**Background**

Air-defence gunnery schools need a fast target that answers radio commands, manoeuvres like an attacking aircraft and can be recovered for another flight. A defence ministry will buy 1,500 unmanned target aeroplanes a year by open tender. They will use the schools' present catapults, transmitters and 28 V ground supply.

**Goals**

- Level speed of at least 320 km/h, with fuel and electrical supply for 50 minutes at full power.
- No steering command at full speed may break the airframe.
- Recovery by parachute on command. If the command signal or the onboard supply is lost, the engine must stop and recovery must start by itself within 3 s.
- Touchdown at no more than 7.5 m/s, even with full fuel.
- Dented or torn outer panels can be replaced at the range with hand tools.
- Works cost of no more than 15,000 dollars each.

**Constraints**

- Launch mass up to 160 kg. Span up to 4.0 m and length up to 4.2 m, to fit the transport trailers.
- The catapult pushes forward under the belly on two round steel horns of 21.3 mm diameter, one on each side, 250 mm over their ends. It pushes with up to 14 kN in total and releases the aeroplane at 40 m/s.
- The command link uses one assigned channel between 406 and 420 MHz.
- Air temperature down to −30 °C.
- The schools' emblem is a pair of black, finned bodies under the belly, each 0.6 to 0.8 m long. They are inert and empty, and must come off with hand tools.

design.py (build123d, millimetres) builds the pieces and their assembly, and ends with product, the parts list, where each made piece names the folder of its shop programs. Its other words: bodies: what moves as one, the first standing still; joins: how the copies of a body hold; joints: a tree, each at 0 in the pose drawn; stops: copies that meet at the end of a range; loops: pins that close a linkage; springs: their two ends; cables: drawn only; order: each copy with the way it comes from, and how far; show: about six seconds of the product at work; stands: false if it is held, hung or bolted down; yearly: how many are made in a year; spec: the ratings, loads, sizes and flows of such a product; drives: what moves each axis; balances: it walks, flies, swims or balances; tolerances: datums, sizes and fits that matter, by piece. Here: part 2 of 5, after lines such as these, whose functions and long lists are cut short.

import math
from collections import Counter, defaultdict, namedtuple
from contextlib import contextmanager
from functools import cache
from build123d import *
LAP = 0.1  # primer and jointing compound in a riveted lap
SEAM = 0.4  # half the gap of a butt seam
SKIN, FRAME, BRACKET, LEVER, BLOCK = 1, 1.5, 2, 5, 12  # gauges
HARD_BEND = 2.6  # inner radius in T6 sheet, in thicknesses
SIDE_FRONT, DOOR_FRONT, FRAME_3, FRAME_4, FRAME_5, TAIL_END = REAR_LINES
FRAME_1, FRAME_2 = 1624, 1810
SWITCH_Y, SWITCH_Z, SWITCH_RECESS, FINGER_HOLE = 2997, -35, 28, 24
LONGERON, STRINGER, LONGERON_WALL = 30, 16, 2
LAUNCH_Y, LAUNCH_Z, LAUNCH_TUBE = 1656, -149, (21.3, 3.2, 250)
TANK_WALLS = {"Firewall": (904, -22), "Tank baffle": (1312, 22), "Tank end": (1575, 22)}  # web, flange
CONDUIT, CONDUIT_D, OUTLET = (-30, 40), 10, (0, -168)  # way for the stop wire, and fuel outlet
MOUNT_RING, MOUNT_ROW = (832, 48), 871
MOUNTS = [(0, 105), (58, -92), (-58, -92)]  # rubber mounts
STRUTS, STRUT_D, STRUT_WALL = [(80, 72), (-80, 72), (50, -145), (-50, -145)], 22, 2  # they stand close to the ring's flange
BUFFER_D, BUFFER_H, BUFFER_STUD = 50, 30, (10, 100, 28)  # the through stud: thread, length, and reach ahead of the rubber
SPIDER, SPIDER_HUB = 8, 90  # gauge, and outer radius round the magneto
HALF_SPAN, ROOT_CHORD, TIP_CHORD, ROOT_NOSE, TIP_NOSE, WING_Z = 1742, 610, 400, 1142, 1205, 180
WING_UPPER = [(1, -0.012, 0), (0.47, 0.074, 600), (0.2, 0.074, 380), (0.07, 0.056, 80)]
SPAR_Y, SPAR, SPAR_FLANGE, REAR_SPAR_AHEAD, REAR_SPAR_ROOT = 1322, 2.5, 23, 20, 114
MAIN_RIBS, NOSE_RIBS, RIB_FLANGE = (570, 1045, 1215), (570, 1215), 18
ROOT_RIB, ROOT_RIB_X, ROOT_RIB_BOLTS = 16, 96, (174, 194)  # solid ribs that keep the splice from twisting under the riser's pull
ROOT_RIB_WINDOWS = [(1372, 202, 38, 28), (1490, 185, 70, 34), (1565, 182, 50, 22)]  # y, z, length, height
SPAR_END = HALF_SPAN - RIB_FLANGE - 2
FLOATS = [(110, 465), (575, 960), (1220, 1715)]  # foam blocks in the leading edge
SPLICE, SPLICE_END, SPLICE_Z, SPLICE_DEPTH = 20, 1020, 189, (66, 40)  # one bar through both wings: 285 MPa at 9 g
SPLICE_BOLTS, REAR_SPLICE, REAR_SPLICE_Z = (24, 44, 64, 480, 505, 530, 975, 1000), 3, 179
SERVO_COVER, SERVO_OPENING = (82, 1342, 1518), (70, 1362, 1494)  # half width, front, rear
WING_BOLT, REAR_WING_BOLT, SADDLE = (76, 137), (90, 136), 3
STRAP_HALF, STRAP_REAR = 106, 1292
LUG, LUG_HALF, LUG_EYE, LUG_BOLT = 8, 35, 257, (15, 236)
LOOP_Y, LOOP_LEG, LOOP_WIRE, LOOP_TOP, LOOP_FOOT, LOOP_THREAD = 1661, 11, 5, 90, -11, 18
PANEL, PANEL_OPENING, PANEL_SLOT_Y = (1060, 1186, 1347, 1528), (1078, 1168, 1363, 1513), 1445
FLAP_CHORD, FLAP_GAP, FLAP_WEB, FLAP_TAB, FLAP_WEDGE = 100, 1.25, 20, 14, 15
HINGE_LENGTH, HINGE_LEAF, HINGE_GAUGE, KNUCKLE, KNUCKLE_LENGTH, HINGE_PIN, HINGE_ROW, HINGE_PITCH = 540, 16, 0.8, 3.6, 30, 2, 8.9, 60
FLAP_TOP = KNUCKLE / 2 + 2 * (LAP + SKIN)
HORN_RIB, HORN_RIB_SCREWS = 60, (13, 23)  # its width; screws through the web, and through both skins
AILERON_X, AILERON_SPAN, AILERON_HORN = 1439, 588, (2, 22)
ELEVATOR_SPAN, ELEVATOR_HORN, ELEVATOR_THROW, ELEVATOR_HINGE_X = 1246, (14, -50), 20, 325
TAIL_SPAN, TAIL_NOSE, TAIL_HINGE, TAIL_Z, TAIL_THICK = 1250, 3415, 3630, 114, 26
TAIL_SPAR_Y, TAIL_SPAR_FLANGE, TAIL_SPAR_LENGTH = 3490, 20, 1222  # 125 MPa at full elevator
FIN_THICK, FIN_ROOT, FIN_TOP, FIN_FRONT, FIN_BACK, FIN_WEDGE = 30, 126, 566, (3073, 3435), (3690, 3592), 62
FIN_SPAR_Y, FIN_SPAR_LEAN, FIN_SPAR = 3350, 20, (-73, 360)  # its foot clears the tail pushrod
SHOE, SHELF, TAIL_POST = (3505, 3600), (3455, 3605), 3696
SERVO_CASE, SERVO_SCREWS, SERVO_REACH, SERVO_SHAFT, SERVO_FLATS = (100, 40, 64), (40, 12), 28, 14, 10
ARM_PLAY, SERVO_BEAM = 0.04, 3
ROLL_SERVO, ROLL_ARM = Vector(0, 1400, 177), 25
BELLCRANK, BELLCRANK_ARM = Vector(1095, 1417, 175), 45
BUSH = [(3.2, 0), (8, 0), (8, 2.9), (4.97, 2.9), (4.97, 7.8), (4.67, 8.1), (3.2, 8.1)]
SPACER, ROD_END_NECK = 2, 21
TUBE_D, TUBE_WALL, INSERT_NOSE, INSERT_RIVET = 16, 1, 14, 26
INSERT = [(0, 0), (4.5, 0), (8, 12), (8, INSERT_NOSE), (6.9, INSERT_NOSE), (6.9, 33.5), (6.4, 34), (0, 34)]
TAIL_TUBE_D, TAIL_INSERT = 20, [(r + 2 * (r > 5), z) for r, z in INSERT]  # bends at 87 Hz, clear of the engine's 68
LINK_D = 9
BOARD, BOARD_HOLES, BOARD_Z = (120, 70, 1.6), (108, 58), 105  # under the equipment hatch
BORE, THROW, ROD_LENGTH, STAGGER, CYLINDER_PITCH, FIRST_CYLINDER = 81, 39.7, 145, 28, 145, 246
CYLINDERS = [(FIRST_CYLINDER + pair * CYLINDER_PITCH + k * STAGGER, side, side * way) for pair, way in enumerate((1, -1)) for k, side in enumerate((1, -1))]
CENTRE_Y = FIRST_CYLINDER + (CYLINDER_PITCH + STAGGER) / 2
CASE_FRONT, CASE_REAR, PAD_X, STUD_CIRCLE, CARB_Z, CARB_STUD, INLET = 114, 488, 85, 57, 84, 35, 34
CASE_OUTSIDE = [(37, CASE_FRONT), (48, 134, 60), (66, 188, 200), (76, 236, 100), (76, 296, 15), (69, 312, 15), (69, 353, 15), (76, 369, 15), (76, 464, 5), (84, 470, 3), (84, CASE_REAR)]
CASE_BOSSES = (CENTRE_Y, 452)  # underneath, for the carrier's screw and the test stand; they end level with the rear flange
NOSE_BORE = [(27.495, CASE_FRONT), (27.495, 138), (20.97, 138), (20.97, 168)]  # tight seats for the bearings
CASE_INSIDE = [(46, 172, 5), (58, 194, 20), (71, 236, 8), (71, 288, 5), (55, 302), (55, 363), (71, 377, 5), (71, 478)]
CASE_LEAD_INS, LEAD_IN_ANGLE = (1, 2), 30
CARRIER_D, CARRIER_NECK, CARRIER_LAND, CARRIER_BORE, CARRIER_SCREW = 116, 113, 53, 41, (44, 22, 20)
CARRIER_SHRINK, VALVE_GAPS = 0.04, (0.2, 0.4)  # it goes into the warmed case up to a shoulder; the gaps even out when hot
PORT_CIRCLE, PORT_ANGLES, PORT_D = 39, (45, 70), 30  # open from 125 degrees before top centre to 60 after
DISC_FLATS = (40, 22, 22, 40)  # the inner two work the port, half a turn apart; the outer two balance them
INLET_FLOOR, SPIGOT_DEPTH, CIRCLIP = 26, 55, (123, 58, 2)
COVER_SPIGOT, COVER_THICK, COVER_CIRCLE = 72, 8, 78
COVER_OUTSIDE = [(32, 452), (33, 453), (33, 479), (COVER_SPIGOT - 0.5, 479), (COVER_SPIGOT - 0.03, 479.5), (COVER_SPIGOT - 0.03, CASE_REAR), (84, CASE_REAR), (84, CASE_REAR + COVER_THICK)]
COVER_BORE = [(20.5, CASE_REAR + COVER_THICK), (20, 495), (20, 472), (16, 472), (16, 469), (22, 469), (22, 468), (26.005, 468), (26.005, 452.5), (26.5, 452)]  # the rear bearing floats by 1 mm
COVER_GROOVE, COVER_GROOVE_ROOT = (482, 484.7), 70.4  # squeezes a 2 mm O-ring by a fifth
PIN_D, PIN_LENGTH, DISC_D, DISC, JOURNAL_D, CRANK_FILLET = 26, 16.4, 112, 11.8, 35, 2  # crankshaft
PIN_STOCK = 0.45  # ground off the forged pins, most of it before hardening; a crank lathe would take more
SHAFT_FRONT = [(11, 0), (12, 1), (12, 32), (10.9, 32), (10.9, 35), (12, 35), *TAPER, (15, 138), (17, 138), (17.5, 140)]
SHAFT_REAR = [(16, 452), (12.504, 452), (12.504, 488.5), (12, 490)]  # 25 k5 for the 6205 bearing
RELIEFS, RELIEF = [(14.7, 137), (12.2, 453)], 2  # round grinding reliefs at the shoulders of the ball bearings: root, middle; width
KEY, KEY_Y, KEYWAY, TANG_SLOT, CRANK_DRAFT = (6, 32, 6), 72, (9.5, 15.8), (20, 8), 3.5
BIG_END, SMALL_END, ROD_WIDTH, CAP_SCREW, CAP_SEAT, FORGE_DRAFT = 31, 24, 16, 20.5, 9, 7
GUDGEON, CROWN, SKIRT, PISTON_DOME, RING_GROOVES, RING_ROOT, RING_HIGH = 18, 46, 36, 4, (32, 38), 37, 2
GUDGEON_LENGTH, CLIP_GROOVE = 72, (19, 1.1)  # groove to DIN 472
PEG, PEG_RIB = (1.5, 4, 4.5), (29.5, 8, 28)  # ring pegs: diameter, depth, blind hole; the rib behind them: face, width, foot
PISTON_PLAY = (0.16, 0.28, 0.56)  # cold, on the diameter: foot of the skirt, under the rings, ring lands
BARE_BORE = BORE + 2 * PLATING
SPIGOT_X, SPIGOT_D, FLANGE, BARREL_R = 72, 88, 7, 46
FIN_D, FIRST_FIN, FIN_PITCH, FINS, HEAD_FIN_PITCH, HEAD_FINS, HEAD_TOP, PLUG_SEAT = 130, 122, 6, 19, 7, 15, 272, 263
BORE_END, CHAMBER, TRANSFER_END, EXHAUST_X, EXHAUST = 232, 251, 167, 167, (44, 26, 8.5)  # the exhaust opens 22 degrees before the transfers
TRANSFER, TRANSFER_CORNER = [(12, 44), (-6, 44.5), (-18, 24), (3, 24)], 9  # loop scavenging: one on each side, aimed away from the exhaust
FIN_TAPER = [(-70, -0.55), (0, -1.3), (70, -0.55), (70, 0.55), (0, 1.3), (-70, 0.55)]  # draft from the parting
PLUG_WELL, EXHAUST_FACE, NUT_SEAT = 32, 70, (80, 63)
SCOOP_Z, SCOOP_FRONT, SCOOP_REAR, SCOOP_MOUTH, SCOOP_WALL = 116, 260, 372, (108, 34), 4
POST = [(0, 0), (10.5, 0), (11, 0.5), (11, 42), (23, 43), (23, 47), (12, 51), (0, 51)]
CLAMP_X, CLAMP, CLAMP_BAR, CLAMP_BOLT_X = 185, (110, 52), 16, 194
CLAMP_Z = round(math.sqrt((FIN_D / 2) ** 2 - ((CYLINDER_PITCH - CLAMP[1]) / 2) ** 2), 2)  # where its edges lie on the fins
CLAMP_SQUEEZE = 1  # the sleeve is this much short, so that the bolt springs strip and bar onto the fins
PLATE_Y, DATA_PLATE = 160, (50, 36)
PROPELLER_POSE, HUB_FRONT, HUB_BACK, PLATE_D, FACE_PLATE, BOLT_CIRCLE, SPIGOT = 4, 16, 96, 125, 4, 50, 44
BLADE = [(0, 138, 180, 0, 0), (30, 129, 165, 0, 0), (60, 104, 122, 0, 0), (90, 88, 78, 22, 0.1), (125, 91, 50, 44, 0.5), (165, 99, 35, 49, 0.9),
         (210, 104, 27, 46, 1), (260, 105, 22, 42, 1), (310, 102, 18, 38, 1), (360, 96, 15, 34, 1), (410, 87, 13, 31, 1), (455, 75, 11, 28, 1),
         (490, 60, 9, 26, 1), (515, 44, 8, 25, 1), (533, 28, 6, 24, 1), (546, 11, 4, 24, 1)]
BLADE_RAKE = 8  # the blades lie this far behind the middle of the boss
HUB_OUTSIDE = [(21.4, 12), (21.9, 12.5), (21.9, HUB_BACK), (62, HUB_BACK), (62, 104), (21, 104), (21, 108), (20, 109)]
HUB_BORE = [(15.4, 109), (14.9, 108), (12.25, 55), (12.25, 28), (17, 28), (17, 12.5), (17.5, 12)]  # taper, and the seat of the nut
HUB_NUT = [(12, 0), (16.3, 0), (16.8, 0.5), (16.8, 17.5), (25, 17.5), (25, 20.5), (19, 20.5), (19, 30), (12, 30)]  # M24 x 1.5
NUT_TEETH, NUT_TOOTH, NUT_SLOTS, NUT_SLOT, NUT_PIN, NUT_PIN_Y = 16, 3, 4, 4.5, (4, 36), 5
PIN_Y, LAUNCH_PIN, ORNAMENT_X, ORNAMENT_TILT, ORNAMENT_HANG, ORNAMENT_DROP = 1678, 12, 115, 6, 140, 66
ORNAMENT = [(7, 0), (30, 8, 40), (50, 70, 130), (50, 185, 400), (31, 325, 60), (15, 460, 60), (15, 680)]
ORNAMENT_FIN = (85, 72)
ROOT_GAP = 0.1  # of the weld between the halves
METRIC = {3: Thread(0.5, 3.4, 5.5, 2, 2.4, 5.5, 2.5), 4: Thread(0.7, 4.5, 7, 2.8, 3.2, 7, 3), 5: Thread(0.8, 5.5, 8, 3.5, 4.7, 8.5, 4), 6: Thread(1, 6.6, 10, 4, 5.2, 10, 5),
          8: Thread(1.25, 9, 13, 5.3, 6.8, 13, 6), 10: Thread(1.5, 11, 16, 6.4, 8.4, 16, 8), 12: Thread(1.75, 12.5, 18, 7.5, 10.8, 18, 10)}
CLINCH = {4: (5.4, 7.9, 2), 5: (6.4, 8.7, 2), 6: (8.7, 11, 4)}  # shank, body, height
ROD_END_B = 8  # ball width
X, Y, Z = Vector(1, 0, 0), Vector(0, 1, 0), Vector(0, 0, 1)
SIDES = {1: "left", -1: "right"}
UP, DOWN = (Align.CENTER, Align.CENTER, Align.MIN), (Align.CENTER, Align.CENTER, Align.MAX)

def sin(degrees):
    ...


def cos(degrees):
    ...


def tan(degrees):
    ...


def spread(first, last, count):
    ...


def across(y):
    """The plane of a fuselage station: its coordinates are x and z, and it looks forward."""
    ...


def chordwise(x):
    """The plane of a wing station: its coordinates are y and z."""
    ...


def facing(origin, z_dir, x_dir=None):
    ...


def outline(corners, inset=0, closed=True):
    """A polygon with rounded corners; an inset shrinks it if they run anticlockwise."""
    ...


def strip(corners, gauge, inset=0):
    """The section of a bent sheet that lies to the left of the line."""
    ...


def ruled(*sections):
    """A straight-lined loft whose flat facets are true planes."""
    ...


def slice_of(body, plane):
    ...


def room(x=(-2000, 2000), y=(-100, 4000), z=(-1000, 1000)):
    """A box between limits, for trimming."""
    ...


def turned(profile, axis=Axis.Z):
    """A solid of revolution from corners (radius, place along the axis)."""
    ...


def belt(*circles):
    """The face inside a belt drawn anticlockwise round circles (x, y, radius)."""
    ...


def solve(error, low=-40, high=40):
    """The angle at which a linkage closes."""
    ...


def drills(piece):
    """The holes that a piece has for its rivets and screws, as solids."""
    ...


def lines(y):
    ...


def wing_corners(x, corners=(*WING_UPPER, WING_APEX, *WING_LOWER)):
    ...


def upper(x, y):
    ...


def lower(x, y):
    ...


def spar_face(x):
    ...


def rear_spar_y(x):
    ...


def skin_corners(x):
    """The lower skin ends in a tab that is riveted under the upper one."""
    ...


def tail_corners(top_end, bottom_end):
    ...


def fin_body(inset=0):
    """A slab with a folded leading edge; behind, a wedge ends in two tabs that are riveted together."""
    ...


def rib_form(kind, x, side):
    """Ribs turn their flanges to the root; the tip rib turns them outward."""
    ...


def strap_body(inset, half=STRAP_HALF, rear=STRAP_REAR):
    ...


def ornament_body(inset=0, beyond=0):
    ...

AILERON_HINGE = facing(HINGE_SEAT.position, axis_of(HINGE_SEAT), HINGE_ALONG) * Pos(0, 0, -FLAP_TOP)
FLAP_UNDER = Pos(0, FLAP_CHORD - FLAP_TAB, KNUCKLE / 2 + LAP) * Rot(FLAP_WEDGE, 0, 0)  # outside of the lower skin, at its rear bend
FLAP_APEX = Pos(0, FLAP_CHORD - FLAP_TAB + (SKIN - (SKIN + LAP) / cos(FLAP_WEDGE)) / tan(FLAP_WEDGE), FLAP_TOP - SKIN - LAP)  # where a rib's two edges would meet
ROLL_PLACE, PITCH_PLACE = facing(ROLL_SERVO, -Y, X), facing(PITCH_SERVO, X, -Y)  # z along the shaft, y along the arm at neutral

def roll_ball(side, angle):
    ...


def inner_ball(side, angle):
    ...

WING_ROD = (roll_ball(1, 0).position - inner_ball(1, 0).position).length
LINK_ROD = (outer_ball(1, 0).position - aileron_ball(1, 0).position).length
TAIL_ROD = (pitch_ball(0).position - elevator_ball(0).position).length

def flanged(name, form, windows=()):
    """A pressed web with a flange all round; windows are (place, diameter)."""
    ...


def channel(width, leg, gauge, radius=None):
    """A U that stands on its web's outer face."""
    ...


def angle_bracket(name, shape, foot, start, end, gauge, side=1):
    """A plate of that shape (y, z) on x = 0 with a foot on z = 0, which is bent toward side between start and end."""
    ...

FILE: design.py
def make_loop():
    with BuildPart() as loop:
        with BuildLine(Plane.XZ) as wire:
            knee = LOOP_TOP - LOOP_WIRE / 2 - LOOP_LEG
            Line((LOOP_LEG, LOOP_FOOT), (LOOP_LEG, knee))
            CenterArc((0, knee), LOOP_LEG, 0, 180)
            Line((-LOOP_LEG, knee), (-LOOP_LEG, LOOP_FOOT))
        with BuildSketch(Plane((LOOP_LEG, 0, LOOP_FOOT))):
            Circle(LOOP_WIRE / 2)
        sweep(path=wire.wire())
    return loop.part


def spider(name, y, gauge, hub, bore, arms):
    """A plate round the magneto with an arm to each (x, z, radius)."""
    with BuildPart() as plate:
        with BuildSketch(across(y + gauge)) as shape:
            Circle(hub)
            for x, z, r in arms:
                add(belt((0, 0, 46), (x, z, r)))
            Circle(bore, mode=Mode.SUBTRACT)
        extrude(shape.sketch, amount=gauge)
        add(drills(name), mode=Mode.SUBTRACT)
    return plate.part


ENGINE_PLATE_Y = CASE_REAR + COVER_THICK
SPIDER_Y = ENGINE_PLATE_Y + LEVER + BUFFER_H


def make_engine_plate():
    return spider("Engine plate", ENGINE_PLATE_Y, LEVER, 87, 62, [(x, z, BUFFER_D / 2) for x, z in MOUNTS])


def make_mount_spider():
    return spider("Mount spider", SPIDER_Y, SPIDER, SPIDER_HUB, 62, [(x, z, 26) for x, z in MOUNTS] + [(x, z, 17) for x, z in STRUTS])


def make_mount_brace():
    """A diagonal from the front of a lower strut, which lies on x, to the rear of the upper one."""
    length, low = TUBES["Mount strut"][2], STRUT_D / 2 + 0.05
    high = math.dist(*STRUTS[::2]) - low
    with BuildPart() as brace:
        with BuildSketch():
            add(outline([(8, low), (58, low), (length - 8, high), (length - 58, high)]))
        extrude(amount=SADDLE / 2, both=True)
    return brace.part


# ---------------------------------------------------------------- Wing


def make_wing_skin(side):
    left, right, front, rear = PANEL_OPENING
    with BuildPart() as skin:
        add(ruled(*(chordwise(x) * strip(skin_corners(x), SKIN) for x in (SEAM, HALF_SPAN))))
        with Locations(AILERON_HINGE):
            add(room((-AILERON_SPAN / 2 - 3, 400), (-FLAP_GAP, 200), (-8, 50)), mode=Mode.SUBTRACT)
            add(room((-AILERON_SPAN / 2 - 3, 400), (8, 200), (-50, 50)), mode=Mode.SUBTRACT)
        with BuildSketch(Plane.XY.offset(WING_Z + 5)):
            add(outline([(left, front, 8), (right, front, 8), (right, rear, 8), (left, rear, 8)]))
            with Locations((BELLCRANK.X + BELLCRANK_ARM, rear)):
                SlotOverall(42, 18, rotation=90)
        extrude(amount=60, mode=Mode.SUBTRACT)
        add(room((0, LUG_HALF + 2), (SPAR_Y - SPLICE - LUG - 1, SPAR_Y + 1), (WING_Z, 300)), mode=Mode.SUBTRACT)  # lug
        add(room((0, WING_BOLT[0] + 20), (SPAR_Y - SPLICE - 1, SPAR_Y + 1), (0, WING_Z)), mode=Mode.SUBTRACT)  # front ears
        add(room((0, REAR_WING_BOLT[0] + 15), (FRAME_1 - 5, FRAME_1 + 1), (0, WING_Z - 5)), mode=Mode.SUBTRACT)  # rear ears
        add(room((0, LOOP_LEG + 7), (LOOP_Y - 13, LOOP_Y + 6)), mode=Mode.SUBTRACT)  # loop
        add(room((0, SERVO_OPENING[0]), SERVO_OPENING[1:], (0, WING_Z)), mode=Mode.SUBTRACT)
        if side < 0:
            mirror(about=Plane.YZ, mode=Mode.REPLACE)
        add(drills(f"Wing skin {SIDES[side]}"), mode=Mode.SUBTRACT)
    return skin.part


def spar_section(x, web, flange, gauge, bend=1.5):
    front, rear, radius = web - SKIN - LAP, web + flange, (bend + 1) * gauge + SKIN + LAP
    return strip([(rear, upper(x, rear)), (front, upper(x, front), radius), (front, lower(x, front), radius), (rear, lower(x, rear))], gauge, SKIN + LAP)


def make_main_spar(side):
    with BuildPart() as spar:
        add(ruled(*(chordwise(side * x) * spar_section(x, SPAR_Y, SPAR_FLANGE, SPAR, HARD_BEND) for x in (1, SPAR_END))))
        add(drills(f"Main spar {SIDES[side]}"), mode=Mode.SUBTRACT)
    return spar.part


def make_rear_spar(side):
    with BuildPart() as spar:
        add(ruled(*(chordwise(side * x) * spar_section(x, rear_spar_y(x), REAR_SPAR_AHEAD - FLAP_GAP, SKIN) for x in (REAR_SPAR_ROOT, SPAR_END))))
        add(drills(f"Rear spar {SIDES[side]}"), mode=Mode.SUBTRACT)
    return spar.part


def rib_windows(kind, x, side):
    """The pushrod's way and the lightening holes."""
    a, b = roll_ball(side, 0).position, inner_ball(side, 0).position
    rod = a + (b - a) * min(x / BELLCRANK.X, 1)
    aft = [(y, (upper(x, y) + lower(x, y)) / 2, 2 * round((upper(x, y) - lower(x, y)) / 2 - 11)) for y in range(1430, int(rear_spar_y(x)) - 50, 60)]
    windows = {"Tip": [], "Nose": [(SPAR_Y - 52, WING_Z + 7, 28)], "Main": [(rod.Y, rod.Z, 28), *aft[x != MAIN_RIBS[0] :]]}
    return [(facing((side * x, y, z), X), d) for y, z, d in windows[kind]]


def rib_name(kind, x, side):
    return f"Tip rib {SIDES[side]}" if kind == "Tip" else f"{kind} rib {x} {SIDES[side]}"


def make_rib(kind, x, side):
    return flanged(rib_name(kind, x, side), rib_form(kind, x, side), rib_windows(kind, x, side))


def root_rib_corners():
    x, front, rear, skin = ROOT_RIB_X + ROOT_RIB / 2, SPAR_Y + SPAR, FRAME_1 - REAR_SPLICE, SKIN + LAP
    (crest, top, over), (keel, bottom, under) = wing_corners(x)[1], wing_corners(x)[-2]
    step, flange = SPAR_Y + SPAR_FLANGE + 2, skin + SPAR + 2 * LAP
    nose = [(step + 8, top - skin, 8), (step, top - flange, 8), (front, top - flange, 7), (front, bottom + flange, 7), (step, bottom + flange, 8), (step + 8, bottom + skin, 8)]
    return [(rear, upper(x, rear) - skin, 2), (crest, top - skin, over + 40), *nose, (keel, bottom + skin, under), (rear, lower(x, rear) + skin, 2)]


def root_rib_section():
    with BuildSketch() as shape:
        add(outline(root_rib_corners()))
        for y, z, length, high in ROOT_RIB_WINDOWS:
            with Locations((y, z)):
                SlotOverall(length, high, mode=Mode.SUBTRACT)
    return shape.sketch


def make_root_rib():
    with BuildPart() as rib:
        extrude(Plane.YZ * root_rib_section(), amount=ROOT_RIB / 2, both=True)
        add(drills("Root rib"), mode=Mode.SUBTRACT)
    return rib.part


def float_section(number):
    """Fills the leading edge at the block's outer end."""
    outer = FLOATS[number - 1][1]
    corners = wing_corners(outer)
    top, bottom = [(round(y), round(z) - 5) for y, z, _ in corners[2:4]], [(round(y), round(z) + 5) for y, z, _ in corners[5:7]]
    return [(spar_face(outer), top[0][1]), *top, *bottom, (spar_face(outer), bottom[1][1])]


def make_float(number):
    inner, outer = FLOATS[number - 1]
    with BuildPart() as block:
        with BuildSketch(Plane.YZ):
            add(outline(float_section(number)))
        extrude(amount=(outer - inner) / 2, both=True)
    return block.part


def both_sides(left):
    return left + [(-x, *rest) for x, *rest in left[::-1]]


def splice_section():
    x, z = WING_BOLT
    root, end = (depth / 2 for depth in SPLICE_DEPTH)
    ear = [(x - 16, SPLICE_Z - root, 8), (x - 12, z - 11, 10), (x + 12, z - 11, 10), (x + 16, SPLICE_Z - root, 8)]
    return outline(both_sides([*ear, (SPLICE_END, SPLICE_Z - end, 6), (SPLICE_END, SPLICE_Z + end, 6), (28, SPLICE_Z + root, 8), (24, LUG_BOLT[1] + 9, 6)]))


def make_spar_splice():
    with BuildPart() as splice:
        with BuildSketch(across(SPAR_Y)):
            add(splice_section())
        extrude(amount=SPLICE)
        add(drills("Spar splice"), mode=Mode.SUBTRACT)
    return splice.part


def make_rear_splice():
    (x, z), low, high = REAR_WING_BOLT, REAR_SPLICE_Z - 10, REAR_SPLICE_Z + 10
    knee = solve(lambda at: rear_spar_y(at) - LAP - FRAME_1, 0, 200)
    with BuildPart() as splice:
        with BuildSketch(Plane.XY.offset(100)):
            add(strip(both_sides([(220, rear_spar_y(220) - LAP), (knee, FRAME_1, 8)]), REAR_SPLICE))
        extrude(amount=100)
        with BuildSketch(across(FRAME_1 + 5)):
            add(outline(both_sides([(x - 12, low, 3), (x - 11, z - 10, 9), (x + 11, z - 10, 9), (x + 12, low, 3), (195, low, 3), (195, high, 3)])))
        extrude(amount=40, mode=Mode.INTERSECT)
        add(drills("Rear splice"), mode=Mode.SUBTRACT)
    return splice.part


def make_lifting_lug():
    with BuildPart() as lug:
        with BuildSketch(across(SPAR_Y - SPLICE)):
            add(outline([(-LUG_HALF, 226), (-LUG_HALF, SPLICE_Z - 11, 4), (LUG_HALF, SPLICE_Z - 11, 4), (LUG_HALF, 226), (0, LUG_EYE + 42, 18)]))
            with Locations((0, LUG_EYE)):
                Circle(9, mode=Mode.SUBTRACT)
        extrude(amount=LUG)
        add(drills("Lifting lug"), mode=Mode.SUBTRACT)
    return lug.part


def make_centre_strap():
    with BuildPart() as strap:
        add(strap_body(-SKIN - LAP))
        add(strap_body(-LAP, STRAP_HALF + 5, STRAP_REAR + 5), mode=Mode.SUBTRACT)
        add(drills("Centre strap"), mode=Mode.SUBTRACT)
    return strap.part


def make_bellcrank_panel(side):
    left, right, front, rear = PANEL
    with BuildPart() as panel:
        add(ruled(*(chordwise(x) * strip(wing_corners(x, [*WING_UPPER[:2], (*WING_UPPER[2][:2], 0)]), SKIN, -SKIN - LAP) for x in (left - 5, right + 5))))
        with BuildSketch(Plane.XY.offset(WING_Z)):
            add(outline([(left, front, 6), (right, front, 6), (right, rear, 6), (left, rear, 6)]))
            with Locations((BELLCRANK.X + BELLCRANK_ARM, rear)):
                SlotOverall(2 * (rear - PANEL_SLOT_Y), 18, rotation=90, mode=Mode.SUBTRACT)
        extrude(amount=60, mode=Mode.INTERSECT)
        if side < 0:
            mirror(about=Plane.YZ, mode=Mode.REPLACE)
        add(drills(f"Bellcrank panel {SIDES[side]}"), mode=Mode.SUBTRACT)
    return panel.part


def make_servo_cover():
    half, front, rear = SERVO_COVER
    with BuildPart() as cover:
        with BuildSketch(Plane.YZ):
            add(strip([(front, lower(0, front)), wing_corners(0)[-2], (rear, lower(0, rear))], SKIN, -SKIN - LAP))
        extrude(amount=half, both=True)
        add(drills("Servo cover"), mode=Mode.SUBTRACT)
    return cover.part


def make_roll_servo_bracket():
    with BuildPart() as bracket:
        with BuildSketch(Plane(ROLL_SERVO - Vector(0, BRACKET, 18))):
            add(channel(2 * ROOT_RIB_X - ROOT_RIB, 44, BRACKET))
        extrude(amount=42)
        with Locations(ROLL_PLACE):
            Cylinder(SERVO_SHAFT / 2 + 1, 4 * BRACKET, mode=Mode.SUBTRACT)
        add(drills("Roll servo bracket"), mode=Mode.SUBTRACT)
    return bracket.part


BELLCRANK_BAY = MAIN_RIBS[2] - SKIN - MAIN_RIBS[1] - 2 * LAP


def make_bellcrank_bracket():
    """A channel from rib to rib."""
    with BuildPart() as bracket:
        with BuildSketch(Plane.XZ):
            add(channel(BELLCRANK_BAY, 28, BRACKET))
        extrude(amount=22, both=True)
        add(drills("Bellcrank bracket"), mode=Mode.SUBTRACT)
    return bracket.part


def make_bellcrank():
    with BuildPart() as crank:
        with BuildSketch():
            add(belt((0, 0, 12), (0, -BELLCRANK_ARM, 8), (BELLCRANK_ARM, 0, 8)))
            Circle(5, mode=Mode.SUBTRACT)
        extrude(amount=LEVER)
        add(drills("Bellcrank"), mode=Mode.SUBTRACT)
    return crank.part


def make_bellcrank_bush():
    with BuildPart() as bush:
        add(turned(BUSH))
    return bush.part


def flatted(d, flats):
    with BuildSketch() as shape:
        Circle(d / 2)
        Rectangle(flats, d, mode=Mode.INTERSECT)
    return shape.sketch


def make_servo_arm(name, length):
    with BuildPart() as arm:
        with BuildSketch():
            add(belt((0, 0, 13), (0, length, 8)))
            add(flatted(SERVO_SHAFT + ARM_PLAY, SERVO_FLATS + ARM_PLAY), mode=Mode.SUBTRACT)
        extrude(amount=LEVER / 2, both=True)
        add(drills(name), mode=Mode.SUBTRACT)
    return arm.part


def make_rod_insert(name="Rod insert", profile=INSERT):
    with BuildPart() as insert:
        add(turned(profile))
        add(drills(name), mode=Mode.SUBTRACT)
    return insert.part


def make_aileron_link():
    with BuildPart() as link:
        Cylinder(LINK_D / 2, round(LINK_ROD) - 2 * ROD_END_NECK)
        chamfer(link.edges().filter_by(GeomType.CIRCLE), 0.4)
        add(drills("Aileron link"), mode=Mode.SUBTRACT)
    return link.part


def tube_length(rod):
    return round(rod) - 2 * (ROD_END_NECK + INSERT_NOSE)


TUBES = {  # diameter, wall, length
    "Tank conduit": (CONDUIT_D, 1, TANK_WALLS["Tank end"][0] - TANK_WALLS["Firewall"][0] + 18),
    "Mount strut": (STRUT_D, STRUT_WALL, MOUNT_RING[0] - SPIDER_Y - SPIDER),
    "Clamp sleeve": (9, 1.2, 2 * CLAMP_Z - CLAMP_SQUEEZE),
    "Wing pushrod": (TUBE_D, TUBE_WALL, tube_length(WING_ROD)),
    "Tail pushrod": (TAIL_TUBE_D, TUBE_WALL, tube_length(TAIL_ROD)),
    "Launch sleeve": (18, 2.5, ORNAMENT_X - SADDLE / 2 - 11),
    "Launch tube": LAUNCH_TUBE,
}


# ---------------------------------------------------------------- Ailerons and tail


def flap_plan(span, corner):
    return outline([(-span / 2, FLAP_GAP), (span / 2, FLAP_GAP), (span / 2, FLAP_CHORD, corner), (-span / 2, FLAP_CHORD, corner)])


FLAPS = {"Aileron": (AILERON_SPAN, 3), "Elevator": (ELEVATOR_SPAN, 36)}  # span, corner radius

def make_flap_top(flap):
    with BuildPart() as skin:
        with BuildSketch(Plane.XY.offset(FLAP_TOP - SKIN)):
            add(flap_plan(*FLAPS[flap]))
        extrude(amount=SKIN)
        add(drills(f"{flap} top"), mode=Mode.SUBTRACT)
    return skin.part


def make_flap_bottom(flap):
    """Hinge flange, web, lower skin and trailing tab in one sheet."""
    z, web, tab = KNUCKLE / 2 + LAP, FLAP_WEB - SKIN, FLAP_CHORD - FLAP_TAB
    with BuildPart() as skin:
        with BuildSketch(Plane.YZ):
            add(strip([(0, z), (web, z, 1.5), (web, z - (tab - web) * tan(FLAP_WEDGE), 2.5), (tab, z, 1.5), (FLAP_CHORD + 1, z)], SKIN))
        extrude(amount=FLAPS[flap][0] / 2 + 1, both=True)
        with BuildSketch():
            add(flap_plan(*FLAPS[flap]))
        extrude(amount=30, both=True, mode=Mode.INTERSECT)
        add(drills(f"{flap} bottom"), mode=Mode.SUBTRACT)
    return skin.part


def make_flap_rib():
    _, apex, top = FLAP_APEX.position
    with BuildPart() as rib:
        with BuildSketch(Plane.YZ):
            add(outline([(24, top), *((y, top - (apex - y) * tan(FLAP_WEDGE)) for y in (24, 58)), (58, top)]))
        extrude(amount=BLOCK / 2, both=True)
        add(drills("Flap rib"), mode=Mode.SUBTRACT)
    return rib.part


def horn_rib_section():
    """Fills the elevator or an aileron from its web aft, and hands the horn's moment to the web and both skins."""
    _, apex, top = FLAP_APEX.position
    under = lambda y: (y, top - (apex - y) * tan(FLAP_WEDGE))
    return [(FLAP_WEB, top), (FLAP_WEB, under(FLAP_WEB)[1] + 3), under(FLAP_WEB + 3), under(66), (66, top)]


def make_horn_rib():
    with BuildPart() as rib:
        with BuildSketch(Plane.YZ):
            add(outline(horn_rib_section()))
        extrude(amount=HORN_RIB / 2, both=True)
        add(drills("Horn rib"), mode=Mode.SUBTRACT)
    return rib.part


def make_aileron_horn(side):
    y, z = AILERON_HORN[0], AILERON_HORN[1] - FLAP_TOP - LAP
    shape = [(58, 11), (y + 8, z + 8, 8), (y - 8, z + 8, 7), (y - 8, z - 8, 7), (24, z - 8, 2)]
    return angle_bracket(f"Aileron horn {SIDES[side]}", shape, 20, 24, 58, BRACKET, side)


ELEVATOR_HORN_PLACE = Pos(ROD_END_B / 2 + BRACKET, 0, 0) * FLAP_UNDER * Rot(0, 180, 0) * Pos(0, 0, LAP)


def make_elevator_horn():
    _, y, z = (ELEVATOR_HORN_PLACE.inverse() * Pos(0, *ELEVATOR_HORN)).position
    return angle_bracket("Elevator horn", [(-27, 11), (y + 3, z + 13, 8), (y - 13, z - 1, 8), (-62, 11)], 20, -62, -27, BRACKET)


def make_tailplane_skin():
    with BuildPart() as skin:
        with BuildSketch(Plane.YZ):
            add(strip(tail_corners(TAIL_HINGE - FLAP_GAP, TAIL_HINGE - FLAP_GAP), SKIN))
        extrude(amount=TAIL_SPAN / 2, both=True)
        add(drills("Tailplane skin"), mode=Mode.SUBTRACT)
    return skin.part


def make_tailplane_spar():
    with BuildPart() as spar:
        with BuildSketch(Plane.YZ):
            with Locations(Pos(TAIL_HINGE - REAR_SPAR_AHEAD, TAIL_Z) * Rot(0, 0, -90)):
                add(channel(TAIL_THICK - 2 * (SKIN + LAP), REAR_SPAR_AHEAD - FLAP_GAP, SKIN))
        extrude(amount=TAIL_SPAN / 2, both=True)
        add(drills("Tailplane spar"), mode=Mode.SUBTRACT)
    return spar.part


def tail_spar_section():
    """An extruded channel that opens forward."""
    half, lip = TAIL_THICK / 2 - SKIN - LAP, -TAIL_SPAR_FLANGE
    top = [(0, half), (lip, half), (lip, half - LONGERON_WALL), (-LONGERON_WALL, half - LONGERON_WALL)]
    return top + [(y, -z) for y, z in top[::-1]]


def make_tail_main_spar():
    with BuildPart() as spar:
        with BuildSketch(Plane.YZ):
            add(outline(tail_spar_section()))
        extrude(amount=TAIL_SPAR_LENGTH / 2, both=True)
        add(drills("Tail main spar"), mode=Mode.SUBTRACT)
    return spar.part


def make_tail_rib(name):
    """The tip ribs close the whole section; the others lie between the spars."""
    rear = TAIL_HINGE - REAR_SPAR_AHEAD - 1
    with BuildPart() as rib:
        with BuildSketch(Plane.YZ):
            add(outline(tail_corners(rear, rear), SKIN + LAP, False))
        extrude(amount=BLOCK / 2, both=True)
        if name != "Tail tip rib":
            split(bisect_by=across(TAIL_SPAR_Y + LAP), keep=Keep.BOTTOM)
        add(drills(name), mode=Mode.SUBTRACT)
    return rib.part


def make_fin_skin():
    deck = TAIL_Z + TAIL_THICK / 2 + 1
    root = [(y, lines(y)[1] + 1) for y in (3000, FRAME_5, TAIL_NOSE + 40)] + [(TAIL_NOSE + 70, deck), (TAIL_HINGE - 22, deck), (TAIL_END + 20, deck + 36)]
    with BuildPart() as skin:
        add(fin_body())
        with BuildSketch(Plane.YZ):
            add(outline([*root, (TAIL_END + 20, FIN_TOP), (3000, FIN_TOP)]))
        extrude(amount=FIN_THICK, both=True, mode=Mode.INTERSECT)
        add(fin_body(SKIN), mode=Mode.SUBTRACT)
        add(drills("Fin skin"), mode=Mode.SUBTRACT)
    return skin.part


def make_fin_cap():
    with BuildPart() as cap:
        extrude(slice_of(fin_body(SKIN + LAP), Plane.XY.offset(FIN_TOP)), amount=BLOCK, dir=-Z)
        add(room(y=(FIN_BACK[1] - 2 * FLAP_TAB, 4000)), mode=Mode.SUBTRACT)
        add(drills("Fin cap"), mode=Mode.SUBTRACT)
    return cap.part


def make_fin_spar():
    with BuildPart() as spar:
        with BuildSketch(Plane.XY.offset(FIN_SPAR[0])):
            add(channel(FIN_THICK - 2 * (SKIN + LAP), 20, FRAME))
        extrude(amount=FIN_SPAR[1] - FIN_SPAR[0])
        add(drills("Fin spar"), mode=Mode.SUBTRACT)
    return spar.part


def make_fin_shoe():
    with BuildPart() as shoe:
        with BuildSketch(across(SHOE[1])):
            with Locations((0, TAIL_Z + TAIL_THICK / 2)):
                add(channel(FIN_THICK - 2 * (SKIN + LAP), 22, FRAME))
        extrude(amount=SHOE[1] - SHOE[0])
        add(drills("Fin shoe"), mode=Mode.SUBTRACT)
    return shoe.part


# ---------------------------------------------------------------- Engine and propeller

STUDS = [(STUD_CIRCLE * cos(a), STUD_CIRCLE * sin(a)) for a in range(45, 360, 90)]
PORT_ENDS = [(PORT_CIRCLE * cos(a), PORT_CIRCLE * sin(a)) for a in PORT_ANGLES]
CHEEKS = [(y + way * PIN_LENGTH / 2, way) for (y, _, _), way in zip(CYLINDERS, (-1, 1, -1, 1))]  # face toward the pin, way in which the disc lies
DISC_FACES = [y + way * DISC for y, way in CHEEKS]
CARRIER_ENDS, CARRIER_STOP = (DISC_FACES[1] + VALVE_GAPS[0], DISC_FACES[2] - VALVE_GAPS[1]), CENTRE_Y - CARRIER_LAND / 2


def cylinder_place(y, side):
    """On the crankshaft's axis, with z out along the cylinder and x through the exhaust port, which looks down and aft."""
    return facing((0, y, 0), X * side, Y - Z)


def transfer(side, grow=0):
    """The section of a transfer passage."""
    return belt(*((x, side * y, TRANSFER_CORNER + grow) for x, y in TRANSFER[::side]))


def pad(grow=0):
    """The four-stud face between cylinder and crankcase."""
    lobes = [[(x, y, 10 + grow), (0, 0, 58 + grow)] for x, y in STUDS]
    return belt(*(circle for lobe in lobes for circle in lobe))


def carb_foot(grow=0):
    return belt((CARB_STUD, 0, 9 + grow), (0, 0, 26 + grow), (-CARB_STUD, 0, 9 + grow), (0, 0, 26 + grow))


def case_outside(stock=0):
    """The crankcase as a solid, parted on x = 0, with stock on its machined faces."""
    (front_r, _), (rear_r, _) = CASE_OUTSIDE[0], CASE_OUTSIDE[-1]
    with BuildPart() as case:
        add(turned([(0, CASE_FRONT - 2 * stock), (front_r, CASE_FRONT - stock), *CASE_OUTSIDE[not stock : -1], (rear_r, CASE_REAR + stock), (0, CASE_REAR + 3 * stock)], Axis.Y).rotate(Axis.Y, 90))
        for y, side, _ in CYLINDERS:
            place = cylinder_place(y, side)
            add(ruled(place * Pos(0, 0, 20) * pad(1.9), place * Pos(0, 0, PAD_X + stock) * pad(-0.03 * stock)))
        for y, _, _ in CYLINDERS[::2]:  # a band over each crank chamber ties the two pads together
            y += STAGGER / 2
            add(turned([(60, y - 24), (87, y, 9), (60, y + 24)], Axis.Y).rotate(Axis.Y, 90))
        add(ruled(Pos(0, CENTRE_Y, 45) * carb_foot(), Pos(0, CENTRE_Y, CARB_Z + 10) * carb_foot()) & Solid.extrude(across(300) * outline([(-50, 0), (50, 0), (50, CARB_Z + stock / 2), (0, CARB_Z + 2 * stock), (-50, CARB_Z + stock / 2)]), Y * 70))
        for y in CASE_BOSSES:
            with Locations((0, y, -64)):
                Cylinder(12, 20, align=DOWN)
    return case.part


def make_crankcase():
    with BuildPart() as case:
        add(case_outside())
        add(turned([(0, CASE_FRONT), *NOSE_BORE, *CASE_INSIDE, (COVER_SPIGOT, 478), (COVER_SPIGOT, CASE_REAR), (0, CASE_REAR)], Axis.Y).rotate(Axis.Y, 90), mode=Mode.SUBTRACT)
        neck, reach = CARRIER_NECK / 2, 10
        add(turned([(0, CARRIER_STOP - reach), (neck, CARRIER_STOP - reach), (neck, CARRIER_STOP), (CARRIER_D / 2, CARRIER_STOP), (CARRIER_D / 2, CARRIER_ENDS[1]), (0, CARRIER_ENDS[1])], Axis.Y).rotate(Axis.Y, 90), mode=Mode.SUBTRACT)
        for y, way, radius, length in zip((CASE_FRONT, CASE_REAR), (Y, -Y), (NOSE_BORE[0][0], COVER_SPIGOT), CASE_LEAD_INS):
            with Locations(facing(Y * y, way, -Z)):
                Cone(radius + length * tan(LEAD_IN_ANGLE), radius, length, align=UP, mode=Mode.SUBTRACT)
        with Locations(facing(Y * CIRCLIP[0], Y)):
            Cylinder(CIRCLIP[1] / 2, CIRCLIP[2], align=UP, mode=Mode.SUBTRACT)
        for y, side, _ in CYLINDERS:
            with BuildSketch(Plane(cylinder_place(y, side)).offset(PAD_X)):
                Circle(SPIGOT_D / 2)
                add([transfer(way) for way in SIDES])
            extrude(amount=-SPIGOT_DEPTH, mode=Mode.SUBTRACT)
        with Locations((0, CENTRE_Y, 0)):
            Cylinder(INLET / 2, 100, align=UP, mode=Mode.SUBTRACT)
        add(drills("Crankcase"), mode=Mode.SUBTRACT)
    return case.part


def make_data_plate():
    with BuildPart() as plate:
        with BuildSketch():
            RectangleRounded(*DATA_PLATE, 2)
        extrude(amount=SKIN)
        add(drills("Data plate"), mode=Mode.SUBTRACT)
    return plate.part


def make_rear_cover():
    with BuildPart() as cover:
        add(turned(COVER_OUTSIDE + COVER_BORE, Axis.Y))
        front, rear = COVER_GROOVE
        add(turned([(COVER_GROOVE_ROOT, front), (80, front), (80, rear), (COVER_GROOVE_ROOT, rear)], Axis.Y), mode=Mode.SUBTRACT)
        add(drills("Rear cover"), mode=Mode.SUBTRACT)
    return cover.part


def carrier_profile():
    """From the front: a neck that passes the crankcase's shoulder, the land that is shrunk in, and a second neck."""
    (front, rear), neck, land, back = CARRIER_ENDS, DISC_D / 2, (CARRIER_D + CARRIER_SHRINK) / 2, CARRIER_STOP + CARRIER_LAND
    return [(neck, front), (neck, CARRIER_STOP), (land - 0.4, CARRIER_STOP), (land, CARRIER_STOP + 1), (land, back), (neck, back), (neck, rear)]


def make_carrier(half):
    """Half of the centre bearing's carrier. The upper one leads the mixture to the two valve discs."""
    front, rear = CARRIER_ENDS
    with BuildPart() as carrier:
        add(turned([(CARRIER_BORE / 2, front), *carrier_profile(), (CARRIER_BORE / 2, rear)], Axis.Y))
        with BuildSketch(across(rear)):
            add(belt(*((x, z, PORT_D / 2) for x, z in PORT_ENDS)))
        extrude(amount=rear - front, mode=Mode.SUBTRACT)
        with Locations((0, CENTRE_Y, INLET_FLOOR)):
            Cylinder(INLET / 2, 50, align=UP, mode=Mode.SUBTRACT)
        split(bisect_by=Plane.XY, keep=Keep.TOP if half == "upper" else Keep.BOTTOM)
        add(drills(f"Carrier {half}"), mode=Mode.SUBTRACT)
    return carrier.part


def crank_forging(stock):
    """Parted on z = 0, in the plane of the throws. Webs and the cheeks beside the pins stay as forged."""
    front, rear, relief, radius = CHEEKS[0][0], CHEEKS[3][0], 0.05, DISC_D / 2 + stock
    slab = lambda a, b: Solid.extrude(chordwise(-70) * outline([(a, 0), (a + 60 * tan(CRANK_DRAFT), -60), (b - 60 * tan(CRANK_DRAFT), -60), (b, 0), (b - 60 * tan(CRANK_DRAFT), 60), (a + 60 * tan(CRANK_DRAFT), 60)]), X * 140)
    with BuildPart() as forging:
        add(turned([(0, -10), (15 + stock, -10), (15 + stock, 130), (JOURNAL_D / 2 + stock, 135), (JOURNAL_D / 2 + stock, front - 6), (0, front - 6)], Axis.Y))
        add(turned([(0, rear + 6), (16 + stock, rear + 6), (16 + stock, 455), (12.5 + stock, 460), (12.5 + stock, 500), (0, 500)], Axis.Y))
        add(slab(-stock - 1, SHAFT_REAR[-1][1] + stock + 1), mode=Mode.INTERSECT)
        with Locations(facing((0, CENTRE_Y, 0), Y, X)):
            Cylinder(JOURNAL_D / 2 + stock, CHEEKS[2][0] - CHEEKS[1][0] - 12)
        for flat, (y, way) in zip(DISC_FLATS, CHEEKS):
            disc = slab(*sorted((y + way * relief, y + way * (DISC + stock + 3)))) & Solid.make_cylinder(radius, 60, Plane(Y * (y - 30), X, Y))
            add(disc - room(z=(way * flat, way * 70)))
        for y, _, _ in CYLINDERS[::2]:
            web = Solid.extrude(across(y) * belt((THROW, 0, 16.2), (0, 0, 40), (-THROW, 0, 16.2), (0, 0, 40)), Y * STAGGER)
            add(web & slab(y + PIN_LENGTH / 2 + relief, y + STAGGER - PIN_LENGTH / 2 - relief))
        pin, cheek, collar = PIN_D / 2 + PIN_STOCK, PIN_LENGTH / 2 - PIN_STOCK, PIN_D / 2 + CRANK_FILLET + 1
        flare = [(pin, cheek - 0.5, CRANK_FILLET - PIN_STOCK), (collar, cheek + 0.42), (collar, cheek + 2.5), (0, cheek + 2.5)]  # a collar carries each fillet
        with Locations(*(facing((throw * THROW, y, 0), Y, X) for y, _, throw in CYLINDERS)):
            add(turned([(r, -along, *blend) for r, along, *blend in flare[::-1]] + flare))
    return forging.part


def crank_profile():
    """What is turned about the main axis."""
    (a, b, c, d), journal, disc, blend = DISC_FACES, JOURNAL_D / 2, DISC_D / 2, CRANK_FILLET
    return [*SHAFT_FRONT, (journal, a, blend), (disc, a), (disc, b), (journal, b, blend), (journal, c, blend), (disc, c), (disc, d), (SHAFT_REAR[0][0], d, blend), *SHAFT_REAR]


def make_crankshaft():
    with BuildPart() as crank:
        add(crank_forging(2))
        add(turned([(0, 0), *crank_profile(), (0, SHAFT_REAR[-1][1])], Axis.Y), mode=Mode.INTERSECT)
        with Locations(*(facing((throw * THROW, y - PIN_LENGTH / 2, 0), Y, X) for y, _, throw in CYLINDERS)):
            add(turned([(PIN_D / 2, 0, CRANK_FILLET), (100, 0), (100, PIN_LENGTH), (PIN_D / 2, PIN_LENGTH, CRANK_FILLET)]), mode=Mode.SUBTRACT)
        for root, y in RELIEFS:
            add(turned([(root, y - RELIEF / 2, 0.9), (root + 5, y - RELIEF / 2), (root + 5, y + RELIEF / 2), (root, y + RELIEF / 2, 0.9)], Axis.Y), mode=Mode.SUBTRACT)
        with BuildSketch(Plane((0, KEY_Y, KEYWAY[0]))):
            SlotOverall(KEY[1], KEY[0], rotation=90)
        extrude(amount=10, mode=Mode.SUBTRACT)
        with BuildSketch(Plane((0, SHAFT_REAR[-1][1], 0))):  # slot for the magneto's tang
            SlotOverall(*TANG_SLOT, rotation=90)
        extrude(amount=15, both=True, mode=Mode.SUBTRACT)
        add(drills("Crankshaft"), mode=Mode.SUBTRACT)
    return crank.part


def forged(shape, half):
    """A boss or web with the forge's draft to both sides of z = 0; shape(inset) gives its outline."""
    return ruled(*(Pos(0, 0, z) * shape(abs(z) * tan(FORGE_DRAFT)) for z in (-half, 0, half)))


def rod_forging(cap, stock=0):
    """The rod along x from the crank pin, or its cap along -x."""
    half, reach = ROD_WIDTH / 2 + stock, CAP_SCREW + 5.5
    disc = lambda x, r: lambda inset: Pos(x, 0) * Face(Wire.make_circle(r - inset))
    with BuildPart() as rod:
        add(forged(disc(0, BIG_END / 2 + 5.5), half))
        add(forged(lambda inset: outline([(-CAP_SEAT - 2, -reach, 3), (14, -reach, 5), (14, reach, 5), (-CAP_SEAT - 2, reach, 3)], inset), half))
        if not cap:
            add(forged(disc(ROD_LENGTH, SMALL_END / 2 + 5), half))
            add(forged(lambda inset: outline([(10, -12), (ROD_LENGTH, -8), (ROD_LENGTH, 8), (10, 12)], inset), 4))
        back = -200 if cap else 200
        corners = sorted((back, -math.copysign(3 * stock, back)))
        add(forged(lambda inset: outline([(corners[0], -40), (corners[1], -40), (corners[1], 40), (corners[0], 40)], inset * bool(stock)), half + 1), mode=Mode.INTERSECT)
    return rod.part


def make_connecting_rod(cap=False):
    with BuildPart() as rod:
        add(rod_forging(cap))
        Cylinder(BIG_END / 2, 40, mode=Mode.SUBTRACT)
        with Locations((ROD_LENGTH, 0, 0)):
            Cylinder(SMALL_END / 2, 40, mode=Mode.SUBTRACT)
        add(drills("Rod cap" if cap else "Connecting rod"), mode=Mode.SUBTRACT)
    return rod.part


PISTON_FOOT, PISTON_WAIST, PISTON_LAND = ((BORE - play) / 2 for play in PISTON_PLAY)
PISTON = [(PISTON_FOOT - 1, -SKIRT), (PISTON_FOOT, 2 - SKIRT), (PISTON_WAIST, RING_GROOVES[0] - 12), (PISTON_LAND, RING_GROOVES[0] - 2), (PISTON_LAND, CROWN), (14, CROWN + PISTON_DOME)]


def piston_hollow(beyond=0):
    """The cored inside, with a rib down each side that carries the pin, and a short one behind the rings' pegs."""
    roof, mouth = CROWN - 5, -SKIRT - beyond
    with BuildPart() as hollow:
        add(turned([(0, mouth), (36.5 + 0.045 * beyond, mouth), (33, roof, 5), (0, roof)]))
        for turn in (0, 180):
            rib = lambda z, inset: Rot(0, 0, turn) * Pos(0, 0, z) * outline([(-15, 9, 4), (15, 9, 4), (15, 45), (-15, 45)], inset)
            add(ruled(rib(-15, 1.2), rib(roof + 1, -0.8)), mode=Mode.SUBTRACT)
        face, width, foot = PEG_RIB
        backing = [(face, -width / 2, 3), (BORE / 2, -width / 2), (BORE / 2, width / 2), (face, width / 2, 3)]
        add(ruled(Pos(0, 0, foot) * outline(backing), Pos(0, 0, roof + 1) * outline(backing, -0.5)), mode=Mode.SUBTRACT)
    return hollow.part


def make_piston():
    with BuildPart() as piston:
        add(turned([(0, -SKIRT), *PISTON, (0, CROWN + PISTON_DOME)]))
        add(piston_hollow(1), mode=Mode.SUBTRACT)
        for z in RING_GROOVES:
            add(turned([(RING_ROOT, z), (45, z), (45, z + RING_HIGH), (RING_ROOT, z + RING_HIGH)]), mode=Mode.SUBTRACT)
        with Locations(facing((0, 0, 0), Y)):
            Cylinder(GUDGEON / 2, 100, mode=Mode.SUBTRACT)
        with Locations(*(facing(way * GUDGEON_LENGTH / 2, way) for way in (Y, -Y))):
            Cylinder(CLIP_GROOVE[0] / 2, CLIP_GROOVE[1], align=UP, mode=Mode.SUBTRACT)
        add(drills("Piston"), mode=Mode.SUBTRACT)
    return piston.part


def exhaust_port(x, grow=0):
    width, high, corner = EXHAUST
    return chordwise(x) * outline(both_sides([(width / 2, EXHAUST_X + way * high / 2, corner) for way in (-1, 1)]), -grow)


def cylinder_outside(stock=0):
    """The finned barrel and head along z, measured from the crankshaft; the die parts on x = 0."""
    last, tip = FIRST_FIN + (FINS - 1) * FIN_PITCH, FIN_D / 2
    fin = Solid.extrude(across(-tip - 1) * outline(FIN_TAPER), Y * (FIN_D + 2)) & Solid.make_cylinder(tip, 10, Plane(Z * -5, Y, Z))
    head = [(BARREL_R, last), (34, CHAMBER + 2, 20), (13.5, CHAMBER + 5), (12.5, PLUG_SEAT + stock), (0, PLUG_SEAT + 1.5 * stock)]
    spigot = SPIGOT_D / 2 - 0.05 + stock
    with BuildPart() as cylinder:
        with Locations((0, 0, last)):
            with GridLocations(0, HEAD_FIN_PITCH, 1, HEAD_FINS):
                add(Solid.extrude(outline(FIN_TAPER), Z * 50))
        add(turned([(0, last), (tip - 1, last), (tip - 3, HEAD_TOP - 2, 36), (0, HEAD_TOP)]), mode=Mode.INTERSECT)
        add(turned([(0, SPIGOT_X - stock), (spigot - 0.4 * stock, SPIGOT_X - stock), (spigot, PAD_X + 1), (BARREL_R, PAD_X + 1), *head]).rotate(Axis.Z, 90))
        with Locations(*(Z * z for z in spread(FIRST_FIN, last, FINS))):
            add(fin)
        back = Solid.extrude(across(-70) * outline([(-70, 0), (70, 0), (70, PAD_X + FLANGE + 0.2), (0, PAD_X + FLANGE + 1), (-70, PAD_X + FLANGE + 0.2)]), Y * 140)
        add(Solid.extrude(Pos(0, 0, PAD_X - stock) * pad(), Z * 20) & back)
        for side in SIDES:
            add(Solid.extrude(Pos(0, 0, PAD_X + 1) * transfer(side, 3), Z * (FIRST_FIN + 8 * FIN_PITCH - PAD_X - 1)))
        half, low, high = EXHAUST[0] / 2 + 3, FIRST_FIN + 5 * FIN_PITCH, FIRST_FIN + 10 * FIN_PITCH  # the exhaust's boss reaches from fin to fin
        add(ruled(*(chordwise(x) * outline(both_sides([(half, low), (half, high)]), (x - EXHAUST_FACE) * tan(1)) for x in (30, EXHAUST_FACE + stock))))
    return cylinder.part


def cylinder_inside(stock=0, beyond=0):
    """The two transfer passages, the bore and the combustion chamber."""
    mouth = SPIGOT_X - beyond
    with BuildPart() as inside:
        for side in SIDES:
            extrude(Pos(0, 0, mouth) * transfer(side, beyond * tan(0.6)), amount=TRANSFER_END - mouth, taper=0.6)
        fillet(inside.edges().group_by(Axis.Z)[-1], 6)
        add(turned([(0, mouth), (BARE_BORE / 2 - 0.4 * stock, mouth), (BARE_BORE / 2 - 1.9 * stock, BORE_END), (38, BORE_END), (30, CHAMBER - 3, 18), (0, CHAMBER)]))
    return inside.part


def make_cylinder():
    with BuildPart() as cylinder:
        add(cylinder_outside())
        add(cylinder_inside(beyond=1), mode=Mode.SUBTRACT)
        extrude(exhaust_port(30), amount=50, dir=X, mode=Mode.SUBTRACT)
        with Locations((0, 0, PAD_X + FLANGE)):
            with PolarLocations(NUT_SEAT[0], 4, start_angle=45):
                Cylinder(NUT_SEAT[1] / 2, 4, align=UP, mode=Mode.SUBTRACT)
        with Locations((0, 0, PLUG_SEAT)):
            Cylinder(PLUG_WELL / 2, 20, align=UP, mode=Mode.SUBTRACT)
            Cylinder(7, 40, mode=Mode.SUBTRACT)  # M14 x 1.25 for the plug
        add(drills("Cylinder"), mode=Mode.SUBTRACT)
    return cylinder.part


def make_lead_clamp(name, length):
    with BuildPart() as clamp:
        with BuildSketch():
            RectangleRounded(length, CLAMP[1], 4)
        extrude(amount=BRACKET)
        add(drills(name), mode=Mode.SUBTRACT)
    return clamp.part


def scoop_plan(front):
    half = SCOOP_MOUTH[0] / 2
    return both_sides([(half + 0.02 * (SCOOP_FRONT - front), front), (half - 1, SCOOP_FRONT + 50, 60), (36, SCOOP_REAR, 22)])


def scoop_outside():
    top = SCOOP_Z + SCOOP_MOUTH[1]
    with BuildPart() as scoop:
        add(ruled(Pos(0, 0, SCOOP_Z) * outline(scoop_plan(SCOOP_FRONT)), Pos(0, 0, top) * outline(scoop_plan(SCOOP_FRONT - 0.6), 0.6)))
        fillet([edge for edge in scoop.edges().group_by(Axis.Z)[-1] if edge.center().Y > SCOOP_FRONT + 1], 3)
    return scoop.part


def scoop_inside():
    low, high = SCOOP_Z + SCOOP_WALL, SCOOP_Z + SCOOP_MOUTH[1] - SCOOP_WALL
    with BuildPart() as duct:
        extrude(Pos(0, 0, SCOOP_Z) * outline(scoop_plan(SCOOP_FRONT - 8), 3), amount=SCOOP_MOUTH[1])
        with BuildSketch(Plane.YZ):
            add(outline([(SCOOP_FRONT - 5, low - 1.5), (SCOOP_REAR, low + 1), (SCOOP_REAR, high - 1), (SCOOP_FRONT - 5, high + 1.5)]))
        extrude(amount=60, both=True, mode=Mode.INTERSECT)
    return duct.part


def make_intake_scoop():
    with BuildPart() as scoop:
        add(scoop_outside())
        add(scoop_inside(), mode=Mode.SUBTRACT)
        add(drills("Intake scoop"), mode=Mode.SUBTRACT)
    return scoop.part


def make_scoop_post():
    with BuildPart() as post:
        add(turned(POST))
        add(drills("Scoop post"), mode=Mode.SUBTRACT)
    return post.part


def blade_section(radius, chord, thick, angle, aerofoil, side):
    """The blade at +x leads with its upper edge."""
    points = []
    for turn in range(0, 360, 15):
        u, v = side * cos(turn), sin(turn)
        u, v = u * chord / 2, thick / 2 * (v * (1 + 0.3 * aerofoil * u) + 0.4 * aerofoil * (0.5 - u * u))
        points.append(Vector(side * radius, (HUB_FRONT + HUB_BACK) / 2 + BLADE_RAKE * aerofoil - u * sin(angle) - v * cos(angle), side * (u * cos(angle) - v * sin(angle))))
    return Wire([Edge.make_spline(half, parameters=list(range(13))) for half in (points[:13], points[12:] + points[:1])])


def blades():
    return Solid.make_loft([blade_section(*sizes, -1) for sizes in BLADE[:0:-1]] + [blade_section(*sizes, 1) for sizes in BLADE])


def make_propeller():
    with BuildPart() as propeller:
        add(blades())
        add(room(y=(HUB_FRONT, HUB_BACK)), mode=Mode.INTERSECT)
        with Locations(facing((0, 0, 0), Y)):
            Cylinder(SPIGOT / 2, 2 * HUB_BACK + 2, mode=Mode.SUBTRACT)
        add(drills("Propeller"), mode=Mode.SUBTRACT)
    return propeller.part


def make_propeller_hub():
    with BuildPart() as hub:
        add(turned(HUB_OUTSIDE + HUB_BORE, Axis.Y))
        add(room((-KEY[0] / 2, KEY[0] / 2), (0, 200), (0, KEYWAY[1])), mode=Mode.SUBTRACT)  # keyway, DIN 6885
        add(drills("Propeller hub"), mode=Mode.SUBTRACT)
    return hub.part


def make_hub_nut():
    (rim, _), (_, floor), (crown, top) = HUB_NUT[4], HUB_NUT[5], HUB_NUT[7]
    with BuildPart() as nut:
        add(turned(HUB_NUT))
        with BuildSketch():
            with PolarLocations(rim + NUT_TOOTH, NUT_TEETH):
                SlotOverall(4 * NUT_TOOTH, NUT_SLOT)
        extrude(amount=floor, mode=Mode.SUBTRACT)
        with BuildSketch(Plane.XY.offset(floor)):
            with PolarLocations(crown, NUT_SLOTS):
                Rectangle(crown, NUT_SLOT)
        extrude(amount=top - floor, mode=Mode.SUBTRACT)
    return nut.part


SEAL_COLLAR = [(14.98, 0), (19.3, 0), (20, 2), (20, 13), (19, 14), (15.5, 14), (14.98, 13)]  # pressed on against the thrust bearing


def make_seal_collar():
    with BuildPart() as collar:
        add(turned(SEAL_COLLAR))
    return collar.part


def make_face_plate():
    with BuildPart() as plate:
        with BuildSketch(across(HUB_FRONT)):
            Circle(PLATE_D / 2)
            Circle(SPIGOT / 2 + 0.1, mode=Mode.SUBTRACT)
            with PolarLocations(43, 6):
                Circle(12, mode=Mode.SUBTRACT)
        extrude(amount=FACE_PLATE)
        add(drills("Face plate"), mode=Mode.SUBTRACT)
    return plate.part


# ---------------------------------------------------------------- Ornament and board


def make_ornament_half():
    with BuildPart() as shell:
        add(ornament_body())
        add(ornament_body(SKIN, 1), mode=Mode.SUBTRACT)
        split(bisect_by=Plane.YZ.offset(ROOT_GAP / 2))
    return shell.part


def make_ornament_fin():
    chord, span = ORNAMENT_FIN
    with BuildPart() as fin:
        with BuildSketch():
            add(outline([(0, 0), (0, -chord - 45), (12, -chord - 45, 3), (16, -chord, 6), (span, -chord, 4), (span, 0, 4)]))
        extrude(amount=FRAME / 2, both=True)
    return fin.part


def make_ornament_hanger():
    foot = ORNAMENT[2][0] - ORNAMENT_DROP
    with BuildPart() as hanger:
        with BuildSketch(Plane.YZ):
            add(outline([(-30, foot), (30, foot), (12, 14, 10), (-12, 14, 10)]))
            Circle(LAUNCH_PIN / 2 + 0.15, mode=Mode.SUBTRACT)
        extrude(amount=SADDLE / 2, both=True)
    return hanger.part


ORNAMENT_TIP = [(0, 0), (6.5, 0), (6.5, 8), (3, 14), (0, 14)]


def make_ornament_tip():
    with BuildPart() as tip:
        add(turned(ORNAMENT_TIP))
    return tip.part


BEAD_Y, BEAD_R, BEAD_WIRE, BEAD_ANGLE = 225, 45.6, 2, 359  # round the girth


def make_ornament_bead():
    with BuildPart() as bead:
        with BuildSketch(Plane.XZ):
            with Locations((BEAD_R, 0)):
                Circle(BEAD_WIRE / 2)
        revolve(axis=Axis.Z, revolution_arc=BEAD_ANGLE)
    return bead.part

def make_junction_board():
    with BuildPart() as board:
        with BuildSketch():
            Rectangle(*BOARD[:2])
            with GridLocations(*BOARD_HOLES, 2, 2):
                Circle(1.6, mode=Mode.SUBTRACT)
        extrude(amount=BOARD[2])
    return board.part


def top_hat(name, half, high, width):
    with BuildPart() as hat:
        with BuildSketch(Plane.XZ):
            add(strip(both_sides([(-half - 19, 0), (-half, 0, 2.5), (-half, high, 1.5)]), SKIN))
        extrude(amount=width / 2, both=True)
        add(drills(name), mode=Mode.SUBTRACT)
    return hat.part


def make_junction_cover():
    return top_hat("Junction cover", BOARD[0] / 2 + 7, 36, BOARD[1] + 10)


def make_switch_bracket():
    return top_hat("Switch bracket", 25, SWITCH_RECESS, 30)


# ---------------------------------------------------------------- Bought parts


def hexagon(flats, low, high):
    corner = flats / 2 / cos(30)
    return Solid.extrude(Pos(0, 0, low) * outline([(corner * cos(a), corner * sin(a)) for a in range(0, 360, 60)]), Z * (high - low))


def make_standard(name):
    """A fastener or O-ring, by its standard's name."""
    kind, size = name.split()
    d, length = ([float(number) for number in size.lstrip("M").split("x")] + [0])[:2]
    thread = METRIC.get(d)
    with BuildPart() as part:
        if kind in ("ISO4017", "ISO4762", "ISO7045", "TAPPING", "ROD", "RIVET"):
            Cylinder(d / 2, length, align=DOWN)
        if kind == "ISO4017":
            add(hexagon(thread.flats, 0, thread.head))
        elif kind == "ISO4762":
            Cylinder(thread.socket / 2, d, align=UP)
            add(hexagon(thread.key, d / 2, d), mode=Mode.SUBTRACT)
        elif kind in ("ISO7045", "TAPPING"):
            radius, high = (2.8, 2.4) if d == 3 else (4, 3.1)
            add(turned([(0, 0), (radius, 0), (radius, high, 1.8), (0, high)]))
            with Locations((0, 0, high)):
                Box(d, 0.8, 3, mode=Mode.SUBTRACT)
                Box(0.8, d, 3, mode=Mode.SUBTRACT)
        elif kind == "RIVET":
            with Locations(Location(), facing((0, 0, -length), -Z)):
                add(turned([(0, 0), (2.8, 0), (2.2, 1.9, 2), (0, 1.9)]))
        elif kind in ("ISO4032", "ISO4035", "ISO10511"):
            add(hexagon(thread.flats, 0, d / 2 if kind == "ISO4035" else thread.nut))
            if kind == "ISO10511":
                Cylinder(0.46 * thread.flats, max(thread.nut + 0.3 * d, 5), align=UP)
            Cylinder(d / 2, 40, mode=Mode.SUBTRACT)
        elif kind == "ISO7089":
            add(make_ring(d + (0.3 if d < 6 else 0.4), 2 * d, 1 if d < 6 else 1.6))
        elif kind == "CLINCH":
            shank, body, high = CLINCH[d]
            add(turned([(d / 2, -0.9), (shank / 2, -0.9), (shank / 2, 0), (body / 2, 0), (body / 2, high), (d / 2, high)]))
        elif kind == "STANDOFF":
            add(make_ring(d, 4.2, length))
        elif kind == "ISO2338":
            Cylinder(d / 2, length, align=UP)
        elif kind == "ORING":
            Torus((d + length) / 2, length / 2)
    return part.part
